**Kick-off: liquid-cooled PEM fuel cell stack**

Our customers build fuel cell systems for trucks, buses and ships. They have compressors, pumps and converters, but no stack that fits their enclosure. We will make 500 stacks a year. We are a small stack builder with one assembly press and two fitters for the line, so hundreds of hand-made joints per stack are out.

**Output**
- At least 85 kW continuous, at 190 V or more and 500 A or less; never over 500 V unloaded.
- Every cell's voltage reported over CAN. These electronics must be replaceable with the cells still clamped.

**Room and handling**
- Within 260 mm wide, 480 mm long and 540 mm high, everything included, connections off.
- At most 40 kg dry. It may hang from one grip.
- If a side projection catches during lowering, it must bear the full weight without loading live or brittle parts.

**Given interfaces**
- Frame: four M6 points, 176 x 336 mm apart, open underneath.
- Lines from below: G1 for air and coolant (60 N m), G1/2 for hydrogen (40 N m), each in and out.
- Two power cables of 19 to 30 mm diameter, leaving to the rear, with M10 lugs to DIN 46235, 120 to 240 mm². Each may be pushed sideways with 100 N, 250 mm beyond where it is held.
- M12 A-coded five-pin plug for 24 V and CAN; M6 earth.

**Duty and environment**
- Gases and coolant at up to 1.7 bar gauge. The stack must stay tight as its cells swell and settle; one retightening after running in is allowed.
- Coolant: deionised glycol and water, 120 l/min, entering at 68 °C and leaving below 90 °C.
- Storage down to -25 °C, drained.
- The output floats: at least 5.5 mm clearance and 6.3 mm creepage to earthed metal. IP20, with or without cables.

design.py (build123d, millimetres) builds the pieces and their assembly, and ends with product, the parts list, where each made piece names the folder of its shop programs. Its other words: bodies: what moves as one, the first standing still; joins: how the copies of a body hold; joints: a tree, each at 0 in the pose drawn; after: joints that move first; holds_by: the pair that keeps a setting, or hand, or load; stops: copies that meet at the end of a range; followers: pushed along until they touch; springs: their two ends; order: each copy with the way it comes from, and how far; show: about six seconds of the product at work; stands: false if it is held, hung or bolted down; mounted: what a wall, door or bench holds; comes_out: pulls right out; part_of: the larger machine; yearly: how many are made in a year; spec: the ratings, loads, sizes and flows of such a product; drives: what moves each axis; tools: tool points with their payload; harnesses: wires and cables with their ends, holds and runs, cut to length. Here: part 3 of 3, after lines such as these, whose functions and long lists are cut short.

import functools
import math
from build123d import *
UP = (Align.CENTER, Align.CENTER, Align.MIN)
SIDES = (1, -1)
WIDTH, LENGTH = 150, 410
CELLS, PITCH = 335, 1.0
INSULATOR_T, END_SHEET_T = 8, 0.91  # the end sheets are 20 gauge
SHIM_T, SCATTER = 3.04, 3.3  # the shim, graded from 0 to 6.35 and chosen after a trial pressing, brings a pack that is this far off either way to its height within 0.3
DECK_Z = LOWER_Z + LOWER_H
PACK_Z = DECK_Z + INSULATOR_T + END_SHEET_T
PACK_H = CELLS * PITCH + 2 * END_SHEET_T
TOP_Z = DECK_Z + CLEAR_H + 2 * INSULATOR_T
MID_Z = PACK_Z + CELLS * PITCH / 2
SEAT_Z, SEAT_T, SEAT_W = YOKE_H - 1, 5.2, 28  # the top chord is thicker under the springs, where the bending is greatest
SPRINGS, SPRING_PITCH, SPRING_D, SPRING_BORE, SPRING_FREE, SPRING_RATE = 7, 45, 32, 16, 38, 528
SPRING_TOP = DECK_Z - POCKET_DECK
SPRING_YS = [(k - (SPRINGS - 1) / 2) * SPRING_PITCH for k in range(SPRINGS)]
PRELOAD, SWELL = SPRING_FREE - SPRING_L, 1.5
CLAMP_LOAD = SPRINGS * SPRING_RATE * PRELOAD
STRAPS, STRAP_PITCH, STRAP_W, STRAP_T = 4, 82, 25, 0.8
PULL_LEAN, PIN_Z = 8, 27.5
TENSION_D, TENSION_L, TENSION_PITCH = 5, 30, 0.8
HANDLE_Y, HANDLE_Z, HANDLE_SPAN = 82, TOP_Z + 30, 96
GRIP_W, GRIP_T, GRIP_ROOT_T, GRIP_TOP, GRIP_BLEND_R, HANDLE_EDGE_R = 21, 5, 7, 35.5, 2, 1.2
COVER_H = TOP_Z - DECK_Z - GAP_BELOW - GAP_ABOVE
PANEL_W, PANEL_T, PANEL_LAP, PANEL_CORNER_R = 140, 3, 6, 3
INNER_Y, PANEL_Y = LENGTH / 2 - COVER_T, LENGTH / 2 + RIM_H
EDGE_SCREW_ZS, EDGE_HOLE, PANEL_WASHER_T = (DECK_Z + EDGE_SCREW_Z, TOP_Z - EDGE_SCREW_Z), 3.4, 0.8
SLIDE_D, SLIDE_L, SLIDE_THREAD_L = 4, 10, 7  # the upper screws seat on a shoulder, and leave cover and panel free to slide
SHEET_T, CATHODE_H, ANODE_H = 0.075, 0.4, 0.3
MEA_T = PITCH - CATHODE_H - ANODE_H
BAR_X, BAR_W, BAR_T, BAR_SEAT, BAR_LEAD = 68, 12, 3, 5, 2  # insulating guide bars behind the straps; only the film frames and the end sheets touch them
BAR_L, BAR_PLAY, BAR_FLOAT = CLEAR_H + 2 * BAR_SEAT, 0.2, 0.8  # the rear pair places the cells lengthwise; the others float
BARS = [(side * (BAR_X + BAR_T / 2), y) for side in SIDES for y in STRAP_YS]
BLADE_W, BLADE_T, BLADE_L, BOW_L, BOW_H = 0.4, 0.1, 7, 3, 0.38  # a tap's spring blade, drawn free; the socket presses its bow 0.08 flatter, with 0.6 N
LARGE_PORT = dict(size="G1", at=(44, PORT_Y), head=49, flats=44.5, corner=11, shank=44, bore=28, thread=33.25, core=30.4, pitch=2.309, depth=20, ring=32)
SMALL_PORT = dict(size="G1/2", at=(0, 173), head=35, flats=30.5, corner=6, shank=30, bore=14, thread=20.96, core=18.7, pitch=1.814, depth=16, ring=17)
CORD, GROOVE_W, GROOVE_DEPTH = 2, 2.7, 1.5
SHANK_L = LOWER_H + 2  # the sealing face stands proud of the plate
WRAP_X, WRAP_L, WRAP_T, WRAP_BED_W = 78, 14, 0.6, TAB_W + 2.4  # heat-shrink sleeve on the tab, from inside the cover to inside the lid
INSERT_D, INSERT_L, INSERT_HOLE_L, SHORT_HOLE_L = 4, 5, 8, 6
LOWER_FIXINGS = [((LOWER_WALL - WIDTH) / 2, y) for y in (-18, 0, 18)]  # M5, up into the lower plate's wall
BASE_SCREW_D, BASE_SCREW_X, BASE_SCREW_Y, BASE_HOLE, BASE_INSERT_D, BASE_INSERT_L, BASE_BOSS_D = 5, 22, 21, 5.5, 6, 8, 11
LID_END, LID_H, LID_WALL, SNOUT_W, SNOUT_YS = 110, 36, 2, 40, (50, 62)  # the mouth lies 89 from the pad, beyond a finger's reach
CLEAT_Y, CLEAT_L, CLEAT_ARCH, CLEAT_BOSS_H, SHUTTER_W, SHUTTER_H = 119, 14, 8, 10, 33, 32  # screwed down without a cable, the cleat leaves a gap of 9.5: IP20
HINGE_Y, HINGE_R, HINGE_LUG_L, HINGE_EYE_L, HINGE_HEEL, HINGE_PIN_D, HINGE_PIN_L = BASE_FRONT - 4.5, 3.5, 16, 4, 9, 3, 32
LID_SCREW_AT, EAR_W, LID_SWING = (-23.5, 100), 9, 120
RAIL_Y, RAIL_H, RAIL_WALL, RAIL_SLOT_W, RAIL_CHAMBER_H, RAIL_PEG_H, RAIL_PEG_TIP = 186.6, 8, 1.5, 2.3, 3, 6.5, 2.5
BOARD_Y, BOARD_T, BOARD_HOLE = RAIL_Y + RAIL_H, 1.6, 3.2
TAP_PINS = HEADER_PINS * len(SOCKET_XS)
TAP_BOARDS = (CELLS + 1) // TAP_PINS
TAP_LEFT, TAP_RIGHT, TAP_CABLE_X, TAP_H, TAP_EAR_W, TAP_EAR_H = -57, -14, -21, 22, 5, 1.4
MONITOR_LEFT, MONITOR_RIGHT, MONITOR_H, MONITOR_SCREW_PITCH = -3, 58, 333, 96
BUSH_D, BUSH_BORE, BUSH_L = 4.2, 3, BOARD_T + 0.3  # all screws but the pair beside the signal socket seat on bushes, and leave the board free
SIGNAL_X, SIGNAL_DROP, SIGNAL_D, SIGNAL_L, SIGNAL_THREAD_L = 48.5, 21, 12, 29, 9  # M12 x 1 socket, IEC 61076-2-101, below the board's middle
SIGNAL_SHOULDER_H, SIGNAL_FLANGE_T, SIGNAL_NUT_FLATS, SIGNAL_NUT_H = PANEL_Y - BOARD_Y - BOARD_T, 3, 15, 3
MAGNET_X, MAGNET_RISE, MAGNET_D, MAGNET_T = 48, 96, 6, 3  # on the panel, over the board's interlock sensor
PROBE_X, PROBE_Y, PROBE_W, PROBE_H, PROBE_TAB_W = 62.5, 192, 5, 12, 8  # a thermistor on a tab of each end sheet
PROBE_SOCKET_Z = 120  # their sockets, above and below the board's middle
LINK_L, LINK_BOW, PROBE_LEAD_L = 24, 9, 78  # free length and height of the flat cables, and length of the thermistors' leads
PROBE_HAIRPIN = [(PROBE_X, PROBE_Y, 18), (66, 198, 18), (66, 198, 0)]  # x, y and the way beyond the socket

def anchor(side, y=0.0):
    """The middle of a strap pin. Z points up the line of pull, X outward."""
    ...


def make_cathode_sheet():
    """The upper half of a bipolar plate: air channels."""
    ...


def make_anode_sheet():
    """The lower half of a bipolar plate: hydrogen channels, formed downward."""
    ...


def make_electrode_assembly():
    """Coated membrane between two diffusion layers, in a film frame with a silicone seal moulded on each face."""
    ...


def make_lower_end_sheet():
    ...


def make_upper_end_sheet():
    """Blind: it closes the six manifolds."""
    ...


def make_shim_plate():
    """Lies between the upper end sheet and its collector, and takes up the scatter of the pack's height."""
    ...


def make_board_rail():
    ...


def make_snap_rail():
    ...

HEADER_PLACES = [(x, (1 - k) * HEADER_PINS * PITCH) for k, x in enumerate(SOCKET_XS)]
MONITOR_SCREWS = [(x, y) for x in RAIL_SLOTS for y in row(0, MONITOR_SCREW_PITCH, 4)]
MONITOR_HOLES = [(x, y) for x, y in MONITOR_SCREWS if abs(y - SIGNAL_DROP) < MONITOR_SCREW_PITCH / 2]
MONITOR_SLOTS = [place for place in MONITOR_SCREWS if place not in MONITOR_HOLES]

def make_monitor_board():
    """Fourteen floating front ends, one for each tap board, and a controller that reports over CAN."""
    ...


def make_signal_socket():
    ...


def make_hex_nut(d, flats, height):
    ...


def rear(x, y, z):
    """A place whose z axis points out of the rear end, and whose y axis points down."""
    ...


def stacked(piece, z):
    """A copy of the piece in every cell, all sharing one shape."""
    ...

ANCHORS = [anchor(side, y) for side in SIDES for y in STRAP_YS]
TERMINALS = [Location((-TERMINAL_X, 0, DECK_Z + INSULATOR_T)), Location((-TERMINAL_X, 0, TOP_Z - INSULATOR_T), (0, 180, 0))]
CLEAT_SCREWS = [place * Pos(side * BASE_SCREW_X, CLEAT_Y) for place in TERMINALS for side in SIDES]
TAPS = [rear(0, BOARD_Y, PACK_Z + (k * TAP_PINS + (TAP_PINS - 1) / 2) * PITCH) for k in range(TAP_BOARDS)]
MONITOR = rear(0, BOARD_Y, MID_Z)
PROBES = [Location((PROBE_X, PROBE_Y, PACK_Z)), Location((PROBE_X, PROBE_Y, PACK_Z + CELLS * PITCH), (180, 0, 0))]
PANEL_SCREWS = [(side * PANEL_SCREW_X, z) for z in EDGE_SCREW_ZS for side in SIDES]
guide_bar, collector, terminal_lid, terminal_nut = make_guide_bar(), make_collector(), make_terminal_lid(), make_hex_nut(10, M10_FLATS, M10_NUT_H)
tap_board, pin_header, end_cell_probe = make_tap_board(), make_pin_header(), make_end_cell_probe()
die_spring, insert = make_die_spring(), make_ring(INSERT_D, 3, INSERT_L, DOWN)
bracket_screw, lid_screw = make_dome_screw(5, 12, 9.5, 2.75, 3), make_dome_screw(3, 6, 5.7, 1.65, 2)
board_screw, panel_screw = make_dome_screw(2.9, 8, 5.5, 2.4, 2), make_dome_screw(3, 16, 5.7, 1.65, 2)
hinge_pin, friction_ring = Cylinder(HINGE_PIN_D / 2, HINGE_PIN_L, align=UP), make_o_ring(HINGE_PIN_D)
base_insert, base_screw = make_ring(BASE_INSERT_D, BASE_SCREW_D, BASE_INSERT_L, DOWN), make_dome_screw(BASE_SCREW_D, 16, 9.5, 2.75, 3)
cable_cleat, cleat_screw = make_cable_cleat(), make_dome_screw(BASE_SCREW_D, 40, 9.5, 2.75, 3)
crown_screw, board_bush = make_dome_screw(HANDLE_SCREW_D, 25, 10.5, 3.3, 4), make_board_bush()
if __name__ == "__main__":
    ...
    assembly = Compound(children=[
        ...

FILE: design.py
        *[place * Location((-HINGE_PIN_L / 2, HINGE_Y, 0), (0, 90, 0)) * hinge_pin for place in TERMINALS],  # Hinge pin
        *[place * Pos(LID_SCREW_AT) * insert for place in TERMINALS],  # Lid insert
        *[place * Pos(*LID_SCREW_AT, LID_WALL) * lid_screw for place in TERMINALS],  # Lid screw
        *[place * Pos(0, CLEAT_Y) * cable_cleat for place in TERMINALS],  # Cable cleat
        *[place * base_insert for place in CLEAT_SCREWS],  # Cleat insert
        *[place * Pos(0, 0, CLEAT_BOSS_H) * cleat_screw for place in CLEAT_SCREWS],  # Cleat screw
        Location((0, 0, PACK_Z - END_SHEET_T)) * make_lower_end_sheet(),  # Lower end sheet-1
        *stacked(make_cathode_sheet(), 0),  # Cathode sheet
        *stacked(make_electrode_assembly(), CATHODE_H + MEA_T / 2),  # Electrode assembly
        *stacked(make_anode_sheet(), PITCH),  # Anode sheet
        Location((0, 0, PACK_Z + CELLS * PITCH)) * make_upper_end_sheet(),  # Upper end sheet-1
        Location((0, 0, TOP_Z - INSULATOR_T - SHIM_T)) * make_shim_plate(),  # Shim plate-1
        *[Location((x, y, DECK_Z + INSULATOR_T - BAR_SEAT), (0, 0, 0 if x > 0 else 180)) * guide_bar for x, y in BARS],  # Guide bar
        Location((0, RAIL_Y, DECK_Z + INSULATOR_T)) * make_board_rail(),  # Board rail-1
        Location((0, RAIL_Y, DECK_Z + INSULATOR_T)) * make_snap_rail(),  # Snap rail-1
        *[place * tap_board for place in TAPS],  # Tap board
        *[place * Pos(x, y) * pin_header for place in TAPS for x, y in HEADER_PLACES],  # Pin header
        MONITOR * make_monitor_board(),  # Monitor board-1
        MONITOR * Pos(SIGNAL_X, SIGNAL_DROP, BOARD_T) * make_signal_socket(),  # Signal socket-1
        rear(SIGNAL_X, PANEL_Y + PANEL_T, MID_Z - SIGNAL_DROP) * make_hex_nut(SIGNAL_D, SIGNAL_NUT_FLATS, SIGNAL_NUT_H),  # Socket nut-1
        *[MONITOR * Pos(x, y) * board_bush for x, y in MONITOR_SLOTS],  # Board bush
        *[MONITOR * Pos(*at, BOARD_T if at in MONITOR_HOLES else BUSH_L) * board_screw for at in MONITOR_SCREWS],  # Board screw
        *[place * end_cell_probe for place in PROBES],  # End cell probe
        rear(MAGNET_X, PANEL_Y - MAGNET_T, MID_Z + MAGNET_RISE) * Cylinder(MAGNET_D / 2, MAGNET_T, align=UP),  # Interlock magnet-1
    ])


# ---------------------------------------------------------------- product

ABOVE, BELOW, RIGHT, LEFT, BEHIND, FRONT = [0, 0, 1], [0, 0, -1], [1, 0, 0], [-1, 0, 0], [0, 1, 0], [0, -1, 0]
UNSCREWED = 15 * 360  # an M3 screw is out of its insert, and the nut is off the signal socket
TURN_PER_MM = 360 * math.cos(math.radians(PULL_LEAN)) / TENSION_PITCH
SLACK = -PRELOAD * TURN_PER_MM  # the tension screws have let the springs out


def copies(name, last, first=1):
    return [f"{name}-{k}" for k in range(first, last + 1)]


def made(name, material, finish, **more):
    return {name: {"folder": name.lower().replace(" ", "_"), "material": material, "finish": finish, **more}}


def put(names, way=ABOVE, travel=30):
    return {"put": [names] if isinstance(names, str) else names, "from": way, "travel": travel}


def group(name, first, *steps):
    return {"group": name, "steps": [{"put": [first]}, *steps]}


def thread(male, d, pitch, start, end):
    return [{"male": male, "d": d, "pitch": pitch, "from": [0, 0, start], "to": [0, 0, end]}]


def pipe_thread(port):
    return thread(False, port["thread"], port["pitch"], -SHANK_L, port["depth"] - SHANK_L)


def mouth(port, side, end):
    return [side * port["at"][0], end * port["at"][1], DECK_Z - SHANK_L + 2]


# Each plate from the bottom up, as its lower and its upper sheet; laser welded round the rim and the gas ports, beside the sockets,
# and with 1440 stitches on the lands of the field, through which the current passes
PLATES = list(zip(["Lower end sheet-1", *copies("Anode sheet", CELLS)], [*copies("Cathode sheet", CELLS), "Upper end sheet-1"]))
POLES, BASE_COPIES = ("plus", "minus"), ("Lower terminal base-1", "Upper terminal base-1")
LOCKED = "with locking patch"  # polyamide, DIN 267-28
TENSIONERS = [f"tension screw {k}" for k in range(1, len(ANCHORS) + 1)]
PANEL_FREED, PANEL_PULL = dict.fromkeys(["socket nut", *[f"panel screw {k}" for k in range(1, len(PANEL_SCREWS) + 1)]], UNSCREWED), 120


def stacking():
    """The cells are laid between the guide bars, over four pins of the press, D27.8, that rise through the G1 sleeves and touch three sides of each large port.
    The pins guide the loose pack, which stands 54 above the bars, and sink as the press closes."""
    for k, (lower, upper) in enumerate(PLATES):
        travel = BAR_L - k * PITCH
        yield group(f"plate {k}", lower, put(upper, ABOVE, 5))
        yield put(f"@plate {k}", ABOVE, travel)
        if k < CELLS:
            yield put(f"Electrode assembly-{k + 1}", ABOVE, travel)


def insulating(name, k):
    """An insulator with its inserts."""
    return group(name.lower(), f"{name}-1", put(copies("Panel insert", 2 * k, 2 * k - 1), BEHIND)), put(f"@{name.lower()}", ABOVE, 40)


def collecting(k):
    return group(f"collector {k}", f"Collector-{k}", put(f"Tab sleeve-{k}", LEFT, 70)), put(f"@collector {k}")


def terminating(k, way, back):
    """A base, with its inserts and the terminal's nut, slides in between tab and bracket. It comes off the same way, with the stack strapped."""
    pair, four = (2 * k, 2 * k - 1), (4 * k, 4 * k - 3)
    yield group(f"base {k}", BASE_COPIES[k - 1], put(copies("Base insert", *four), back),
                put([f"Lid insert-{k}", *copies("Pad insert", *pair), *copies("Cleat insert", *pair), f"Terminal nut-{k}"], way))
    yield put(f"@base {k}", LEFT, 70)
    yield put(copies("Base screw", *four), back, 20)
    yield from (put(names, way, 40) for names in (copies("Pad screw", *pair), f"Terminal washer-{k}", f"Terminal bolt-{k}", f"Terminal lid-{k}"))
    yield put(f"Friction ring-{k}", way)
    yield put(f"Hinge pin-{k}", LEFT, 60)
    yield from (put(names, way, 50) for names in (f"Lid screw-{k}", f"Cable cleat-{k}", copies("Cleat screw", *pair)))


def tapping():
    for k in range(1, TAP_BOARDS + 1):
        yield group(f"tap {k}", f"Tap board-{k}", put(copies("Pin header", 3 * k, 3 * k - 2), FRONT, 10))
        yield put(f"@tap {k}", BEHIND)


def link(k):
    """The flat cable stands in a bow, so that its tap board can follow the cells."""
    return {"name": f"Cell link {k}", "after": "Board screw-1",
            "ends": {"tap": {"board": f"Tap board-{k}", "ref": "J1", "out": RIGHT}, "monitor": {"board": "Monitor board-1", "ref": f"J{k}", "out": LEFT}},
            "runs": [["tap", LINK_L, list((TAPS[k - 1] * Pos((TAP_CABLE_X + MONITOR_LEFT) / 2, 0, LINK_BOW)).position), "monitor"]],
            "cables": [{"kind": f"FFC {TAP_PINS}-way 0.5 pitch", "from": "tap", "to": "monitor", "amps": 0.001}]}


def probe_lead(k):
    """Its slack is dressed into a hairpin beyond the socket, clear of the cells' edges."""
    place, way = PROBES[k - 1], SIDES[k - 1]
    hairpin = [[x, y, MID_Z - way * (PROBE_SOCKET_Z - beyond)] for x, y, beyond in PROBE_HAIRPIN]
    return {"name": f"Probe lead {k}", "after": f"@tap {TAP_BOARDS}",  # plugged in before the monitor board is screwed on
            "ends": {"probe": {"on": f"End cell probe-{k}", "by": "lead", "at": list((place * Pos(0, 0, PROBE_H)).position), "out": [0, 0, way], "row": BEHIND, "pitch": 1},
                     "monitor": {"board": "Monitor board-1", "ref": f"J{TAP_BOARDS + k}", "out": RIGHT}},
            "runs": [{"via": ["probe", PROBE_LEAD_L, *hairpin, "monitor"], "cover": "twisted", "dressed": True}],
            "wires": [[f"PROBE{k}", "probe.1", "monitor.1", "AWG28 white PTFE 600 V", 0.001], ["GND", "probe.2", "monitor.2", "AWG28 black PTFE 600 V", 0.001]]}


product = {
    "name": "PEM fuel cell stack",
    "yearly": 500,
    "part_of": "fuel cell system",
    "pieces": {
        **made("Lower plate", "aluminium 6061-T6", "aluminium"),
        **made("Top plate", "aluminium 6063-T6", "aluminium"),
        **made("Yoke", "aluminium 6061-T6", "aluminium"),
        **made("Spring guide", "steel C45", "blackened steel"),
        **made("Strap", "stainless spring steel 301", "stainless steel", flexible=True),
        **made("Strap pin", "stainless steel 303", "stainless steel"),
        **made("Bracket", "stainless steel 304", "stainless steel"),
        **made("Handle spacer", "aluminium 6061-T6", "aluminium"),
        **made("Handle nut", "stainless steel 303", "stainless steel"),
        **made("Cover", "PC V0", "#dcdedc plastic"),
        **made("Service panel", "PC V0", "#dcdedc plastic"),
        **made("Lower insulator", "PPS-GF40", "#5e5044 plastic"),
        **made("Upper insulator", "PPS-GF40", "#5e5044 plastic"),
        **made("Port sleeve", "PPS-GF40", "#5e5044 plastic", threads=pipe_thread(LARGE_PORT)),
        **made("Hydrogen sleeve", "PPS-GF40", "#5e5044 plastic", threads=pipe_thread(SMALL_PORT)),
        **made("Collector", "copper ETP", "silver"),
        **made("Lower terminal bracket", "aluminium 6061-T6", "aluminium"),
        **made("Upper terminal bracket", "aluminium 6061-T6", "aluminium"),
        **made("Lower terminal base", "PA6-GF30 V0", "black plastic"),
        **made("Upper terminal base", "PA6-GF30 V0", "black plastic"),
        **made("Cable cleat", "PA6-GF30 V0", "black plastic"),
        **made("Terminal lid", "PA6-GF30 V0", "orange plastic"),
        **made("Lower end sheet", "stainless steel 316L", "stainless steel"),
        **made("Upper end sheet", "stainless steel 316L", "stainless steel"),
        **made("Cathode sheet", "stainless steel 316L", "stainless steel"),
        **made("Anode sheet", "stainless steel 316L", "stainless steel"),
        **made("Shim plate", "aluminium 5052-H32", "silver"),
        **made("Guide bar", "pultruded GRP", "#b9c4a0 plastic"),
        **made("Board rail", "PC V0", "black plastic"),
        **made("Snap rail", "PC V0", "black plastic"),
        **made("Tap board", "FR4", "green plastic"),
        **made("Monitor board", "FR4", "green plastic"),
        **made("Board bush", "brass C360", "brass"),
        "Electrode assembly": {"bought": "membrane electrode assembly 288 cm2: 15 um coated membrane, two gas diffusion layers, PEN frame 0.2, silicone seals with lips 0.08 high", "finish": "#2b2b2b plastic", "grams": 10},
        "Die spring": {"bought": "die spring ISO 10243 yellow 32 x 38, free length 38, 528 N/mm", "material": "spring steel", "finish": "#d9a021 paint", "grams": 105},
        "Handle": {"bought": "stainless bridge handle, 96 between M6 holes, breaking load at least 1570 N", "material": "stainless steel 304", "finish": "stainless steel", "grams": 260},
        "Tension screw": {"bought": f"ISO4762 M{TENSION_D}x{TENSION_L} {LOCKED}, class 12.9"},
        "Handle screw": {"bought": f"ISO4762 M6x30 {LOCKED}"},
        "Bracket screw": {"bought": f"ISO7380 M5x12 {LOCKED}", "finish": "stainless steel"},
        "Earth bolt": {"bought": "ISO4017 M6x12"},
        "Earth washer": {"bought": "conical washer DIN 6796 for M6, pressed flat", "material": "spring steel", "finish": "zinc steel", "grams": 1.4},
        "Board screw": {"bought": "TAPPING 2.9x8"},
        "Panel screw": {"bought": f"ISO7380 M3x16 {LOCKED}"},
        "Panel washer": {"bought": f"large washer ISO 7093, 3.2 x 9 x {PANEL_WASHER_T}", "material": "stainless steel 304", "finish": "stainless steel", "grams": 0.35},
        "Slide screw": {"bought": f"socket shoulder screw {SLIDE_D} x {SLIDE_L}, thread M3 x {SLIDE_THREAD_L}, {LOCKED}", "material": "alloy steel 42CrMo4",
                        "finish": "blackened steel", "grams": 1.6, "threads": thread(True, 3, 0.5, -SLIDE_L, -SLIDE_L - SLIDE_THREAD_L)},
        "Lid screw": {"bought": f"ISO7380 M3x6 {LOCKED}"},
        "Panel insert": {"bought": f"INSERT M3x{INSERT_L}"},
        "Lid insert": {"bought": f"INSERT M3x{INSERT_L}"},
        "Pad insert": {"bought": f"INSERT M3x{INSERT_L}"},
        "Base insert": {"bought": f"INSERT M5x{BASE_INSERT_L}"},
        "Cleat insert": {"bought": f"INSERT M5x{BASE_INSERT_L}"},
        "Base screw": {"bought": f"ISO7380 M5x16 {LOCKED}", "finish": "stainless steel"},
        "Arm screw": {"bought": f"ISO7380 M5x16 {LOCKED}", "finish": "stainless steel"},
        "Crown screw": {"bought": f"ISO7380 M6x25 {LOCKED}", "finish": "stainless steel"},
        "Cleat screw": {"bought": f"ISO7380 M5x40 {LOCKED}", "finish": "stainless steel"},
        "Pad screw": {"bought": f"ISO10642 M3x8 {LOCKED}"},
        "Tab sleeve": {"bought": f"heat-shrink sleeve for bars, cross-linked polyolefin, 1 kV, 125 C, {WRAP_L} long, wall {WRAP_T}", "material": "LDPE", "finish": "orange plastic", "grams": 0.7},
        "Friction ring": {"bought": f"ORING {HINGE_PIN_D}x{CORD}", "material": "rubber EPDM"},
        "Hinge pin": {"bought": f"knurled pin {HINGE_PIN_D} x {HINGE_PIN_L}, knurl 3.25 x 8 at one end", "material": "stainless steel 303", "finish": "stainless steel", "grams": 1.9},
        "Terminal bolt": {"bought": "ISO4017 M10x25"},
        "Terminal nut": {"bought": "ISO4032 M10"},
        "Terminal washer": {"bought": "conical washer DIN 6796 for M10, pressed flat", "material": "spring steel", "finish": "zinc steel", "grams": 6.5},
        "Port seal": {"bought": f"ORING {LARGE_PORT['ring']}x{CORD}", "material": "rubber EPDM"},
        "Hydrogen seal": {"bought": f"ORING {SMALL_PORT['ring']}x{CORD}", "material": "rubber EPDM"},
        "Pin header": {"bought": f"pin header 1x8, pitch 1.0, pointed and bowed spring blades {BLADE_W} x {BLADE_T} of gilded beryllium copper", "finish": "black plastic", "grams": 0.1},
        "Signal socket": {"bought": "M12 A-coded 5-pin male connector for boards, rear mounting", "finish": "nickel", "grams": 11,
                          "threads": thread(True, SIGNAL_D, 1, SIGNAL_SHOULDER_H, SIGNAL_L)},
        "Socket nut": {"bought": f"thin hexagon nut M12 x 1 {LOCKED}", "material": "brass C360", "finish": "nickel", "grams": 2, "threads": thread(False, SIGNAL_D, 1, 0, SIGNAL_NUT_H)},
        "End cell probe": {"bought": "NTC thermistor 10k in an alumina block 5 x 5 x 12, with leads, reinforced insulation 5 kV", "finish": "#e9e4d6 plastic", "grams": 1.2},
        "Interlock magnet": {"bought": f"MAGNET {MAGNET_D}x{MAGNET_T}"},
    },
    "bodies": {
        "stack": [],
        "yoke": ["Yoke-1"],
        **{f"tension screw {k}": [f"Tension screw-{k}"] for k in range(1, len(ANCHORS) + 1)},
        "service panel": ["Service panel-1", "Interlock magnet-1"],
        "socket nut": ["Socket nut-1"],
        **{f"panel screw {k}": [f"Panel screw-{k}", f"Panel washer-{k}"] for k in (1, 2)},
        **{f"panel screw {k + 2}": [f"Slide screw-{k}"] for k in (1, 2)},
        **{f"{pole} lid": [f"Terminal lid-{k}", f"Hinge pin-{k}"] for k, pole in enumerate(POLES, 1)},
        **{f"{pole} lid screw": [f"Lid screw-{k}"] for k, pole in enumerate(POLES, 1)},
    },
    "joins": [
        *[[lower, upper, "weld"] for lower, upper in PLATES],
        *[[guide, "Lower plate-1", "press"] for guide in copies("Spring guide", SPRINGS)],  # knurled
        *[[name, "Lower insulator-1", "glue"] for name in [*copies("Guide bar", 2 * STRAPS), "Board rail-1", "Snap rail-1"]],  # their upper ends slide
        *[[name, plate, "press"] for k, plate in enumerate(("Lower insulator-1", "Upper insulator-1"), 1)
          for name in copies("Panel insert", 2 * k, 2 * k - 1)],  # all inserts are knurled, and set hot
        *[[name, base, "press"] for k, base in enumerate(BASE_COPIES, 1) for kind, count in (("Lid", 1), ("Pad", 2), ("Cleat", 2), ("Base", 4))
          for name in copies(f"{kind} insert", count * k, count * (k - 1) + 1)],
        *[[f"Tab sleeve-{k}", f"Collector-{k}", "press"] for k in (1, 2)],  # shrunk on
        *[[f"Hinge pin-{k}", f"Terminal lid-{k}", "press"] for k in (1, 2)],
        *[[f"Pin header-{k + 1}", f"Tap board-{k // 3 + 1}", "solder"] for k in range(3 * TAP_BOARDS)],
        *[[board, rail, "snap"] for board in copies("Tap board", TAP_BOARDS) for rail in ("Snap rail-1", "Board rail-1")],
        ["Signal socket-1", "Monitor board-1", "solder"],
        ["End cell probe-1", "Lower end sheet-1", "glue"],  # heat-conducting epoxy
        ["End cell probe-2", "Upper end sheet-1", "glue"],
        ["Interlock magnet-1", "Service panel-1", "glue"],
    ],
    "joints": [
        # In service the cells' swelling draws the yoke up by the straps. What they settle is taken up at the screws, which can go 3.8 further in.
        {"name": "clamp", "type": "slide", "on": "stack", "moves": "yoke", "at": [0, 0, SEAT_Z], "axis": ABOVE, "range": [-PRELOAD, SWELL], "comes_out": True},
        *[{"name": f"tension screw {k}", "type": "screw", "on": "stack", "moves": f"tension screw {k}", "at": list(place.position), "axis": list(Plane(place).z_dir),
           "pitch": TENSION_PITCH, "range": [2 * SLACK, SWELL * TURN_PER_MM], "comes_out": True} for k, place in enumerate(ANCHORS, 1)],
        *[{"name": f"panel screw {k}", "type": "screw", "on": "stack", "moves": f"panel screw {k}", "at": [x, INNER_Y, z], "axis": BEHIND,
           "pitch": 0.5, "range": [0, UNSCREWED], "comes_out": True} for k, (x, z) in enumerate(PANEL_SCREWS, 1)],
        {"name": "socket nut", "type": "screw", "on": "stack", "moves": "socket nut", "at": [SIGNAL_X, PANEL_Y, MID_Z - SIGNAL_DROP], "axis": BEHIND,
         "pitch": 1, "range": [0, UNSCREWED], "comes_out": True},
        {"name": "service panel", "type": "slide", "on": "stack", "moves": "service panel", "at": [SIGNAL_X, PANEL_Y, MID_Z - SIGNAL_DROP], "axis": BEHIND,
         "range": [0, PANEL_PULL], "comes_out": True, "after": PANEL_FREED},
        *[{"name": f"{pole} lid screw", "type": "screw", "on": "stack", "moves": f"{pole} lid screw", "at": list((place * Pos(LID_SCREW_AT)).position),
           "axis": [0, 0, way], "pitch": 0.5, "range": [0, UNSCREWED], "comes_out": True} for pole, place, way in zip(POLES, TERMINALS, SIDES)],
        *[{"name": f"{pole} lid", "type": "hinge", "on": "stack", "moves": f"{pole} lid", "at": list((place * Pos(0, HINGE_Y)).position),
           "axis": axis, "range": [0, LID_SWING], "after": {f"{pole} lid screw": UNSCREWED}, "holds_by": [f"Friction ring-{k}", f"Terminal lid-{k}"]}
          for k, (pole, place, axis) in enumerate(zip(POLES, TERMINALS, (RIGHT, LEFT)), 1)],
    ],
    "stops": [
        {"joint": "clamp", "at": SWELL, "between": ["Yoke-1", "Spring guide-4"]},
        *[{"joint": f"{pole} lid", "at": angle, "between": [f"Terminal lid-{k}", base]}
          for k, (pole, base) in enumerate(zip(POLES, BASE_COPIES), 1) for angle in (0, LID_SWING)],
    ],
    # The springs press the yoke down on the heads of the eight screws
    "followers": [{"joint": "clamp", "between": ["Yoke-1", *copies("Tension screw", len(ANCHORS))], "toward": -1}],
    "springs": [{"copy": f"Die spring-{k}", "from": ["yoke", [0, y, SEAT_Z]], "to": ["stack", [0, y, SPRING_TOP]]} for k, y in enumerate(SPRING_YS, 1)],
    "drives": [],  # nothing is driven
    # Output: 218 V, 440 A, floating, from the two collectors to their M10 terminals; fuse and contactors belong to the system
    # Supply: 24 V, 0.25 A from the system, with CAN, at the M12 socket; fused 1 A on the monitor board
    # Cell voltages: 336 plates, pin headers, fusible resistors, cell links 1 to 14, monitor board J1 to J14
    # End cell temperatures: two thermistors, probe leads 1 and 2, monitor board J15 and J16
    # Interlock: the service panel's magnet over a Hall switch on the monitor board, reported over CAN
    # Earth: the M6 bolt in the lower plate; the straps press on its bare lands, and bond the top plate and, by their screws, the yoke
    "harnesses": [*[link(k) for k in range(1, TAP_BOARDS + 1)], *[probe_lead(k) for k in range(1, len(PROBES) + 1)]],
    "order": [
        {"put": ["Lower plate-1"]},
        put(copies("Spring guide", SPRINGS), BELOW, 40),
        put("Lower terminal bracket-1", BELOW),
        put(copies("Arm screw", len(LOWER_FIXINGS)), BELOW),
        put(copies("Die spring", SPRINGS), BELOW, 50),
        put("Yoke-1", BELOW),
        *insulating("Lower insulator", 1),
        *collecting(1),
        put(copies("Port sleeve", 4) + copies("Hydrogen sleeve", 2), ABOVE, 50),
        put(copies("Port seal", 4) + copies("Hydrogen seal", 2)),
        put(copies("Guide bar", 2 * STRAPS)),  # glued upright in a jig
        *stacking(),
        put("Shim plate-1"),  # chosen after the trial pressing
        put(["Board rail-1", "Snap rail-1"], ABOVE, PACK_H + 10),
        put(copies("End cell probe", 2), BEHIND),
        put("Cover-1", ABOVE, COVER_H + 10),
        *collecting(2),
        *insulating("Upper insulator", 2),
        group("top plate", "Top plate-1", put("Handle nut-5", FRONT, 220), put("Handle nut-6", BEHIND, 220), put(copies("Handle spacer", 6)),
              put("Upper terminal bracket-1"), put(copies("Crown screw", 2)), put(copies("Handle nut", 2), FRONT, 150), put(copies("Handle nut", 4, 3), BEHIND, 150),
              put(copies("Handle", 2)), put(copies("Handle screw", 4), ABOVE, 60)),
        put("@top plate"),
        put(copies("Strap", STRAPS), ABOVE, HANDLE_Z),  # with the pack in the press; the legs are sprung apart to pass it
        *[put([f"Strap pin-{k}" for k, place in enumerate(ANCHORS, 1) if end * place.position.Y > 0], [0, end, 0], LENGTH / 2) for end in SIDES],  # the inner pins pass through the outer straps' loops
        *[put(copies("Tension screw", (k + 1) * STRAPS, k * STRAPS + 1), list(-Plane(anchor(side)).z_dir), 40) for k, side in enumerate(SIDES)],
        *tapping(),
        group("monitor", "Monitor board-1", put("Signal socket-1", BEHIND)),
        put("@monitor", BEHIND),
        put(copies("Board bush", len(MONITOR_SLOTS)), BEHIND),
        put(copies("Board screw", len(MONITOR_SCREWS)), BEHIND),
        group("panel", "Service panel-1", put("Interlock magnet-1", FRONT)),
        put("@panel", BEHIND),
        put(copies("Panel washer", 2), BEHIND),
        put(copies("Panel screw", 2) + copies("Slide screw", 2) + ["Socket nut-1"], BEHIND),
        *terminating(1, ABOVE, BELOW),
        *terminating(2, BELOW, ABOVE),
        put(copies("Bracket", 2), RIGHT),
        put(copies("Bracket screw", 4), RIGHT),
        put(copies("Bracket", 4, 3) + ["Earth washer-1"], LEFT),
        put(copies("Bracket screw", 8, 5) + ["Earth bolt-1"], LEFT),
    ],
    "show": [
        {"move": dict.fromkeys(TENSIONERS, SLACK), "seconds": 1.2},
        {"move": dict.fromkeys(TENSIONERS, 0), "seconds": 1.2},
        {"move": {**{f"{pole} lid screw": UNSCREWED for pole in POLES}, **PANEL_FREED}, "seconds": 1},
        {"move": {"plus lid": LID_SWING, "minus lid": LID_SWING, "service panel": PANEL_PULL}, "seconds": 1.5},
    ],
    "stands": False,
    "mounted": copies("Bracket", 4),
    "spec": {
        "grams": 33700,  # dry, without coolant
        "volts": 218, "amps": 440, "hz": 0, "watts": 96000, "watts_lost": 88000, "ka": 2, "bil_kv": 2.5, "cooling": "liquid", "ip": "IP20",  # the fault current is an estimate
        "mates": [*[[name, "G1"] for name in copies("Port sleeve", 4)], *[[name, "G1/2"] for name in copies("Hydrogen sleeve", 2)],
                  *[[name, "lug M10"] for name in copies("Collector", 2)]],
        "swap": {"pull": ABOVE, "grip": "Handle-1", "release": "six lines, two power cables, signal plug, earth lead, and four M6 screws at the brackets", "live": False, "tools": True},
        "loads": [{"joint": "clamp", "newtons": CLAMP_LOAD},
                  {"on": "Handle-1", "newtons": 400, "way": ABOVE, "at": [0, -HANDLE_Y, HANDLE_Z + GRIP_TOP - GRIP_T]}],  # one handle lifts the whole stack
        "flows": [
            {"of": "hydrogen", "bar": 1.7, "in": mouth(SMALL_PORT, 1, 1), "out": mouth(SMALL_PORT, 1, -1)},
            {"of": "air", "bar": 1.7, "in": mouth(LARGE_PORT, -1, -1), "out": mouth(LARGE_PORT, 1, 1)},
            {"of": "coolant", "bar": 1.7, "in": mouth(LARGE_PORT, 1, -1), "out": mouth(LARGE_PORT, -1, 1)},
        ],
    },
}
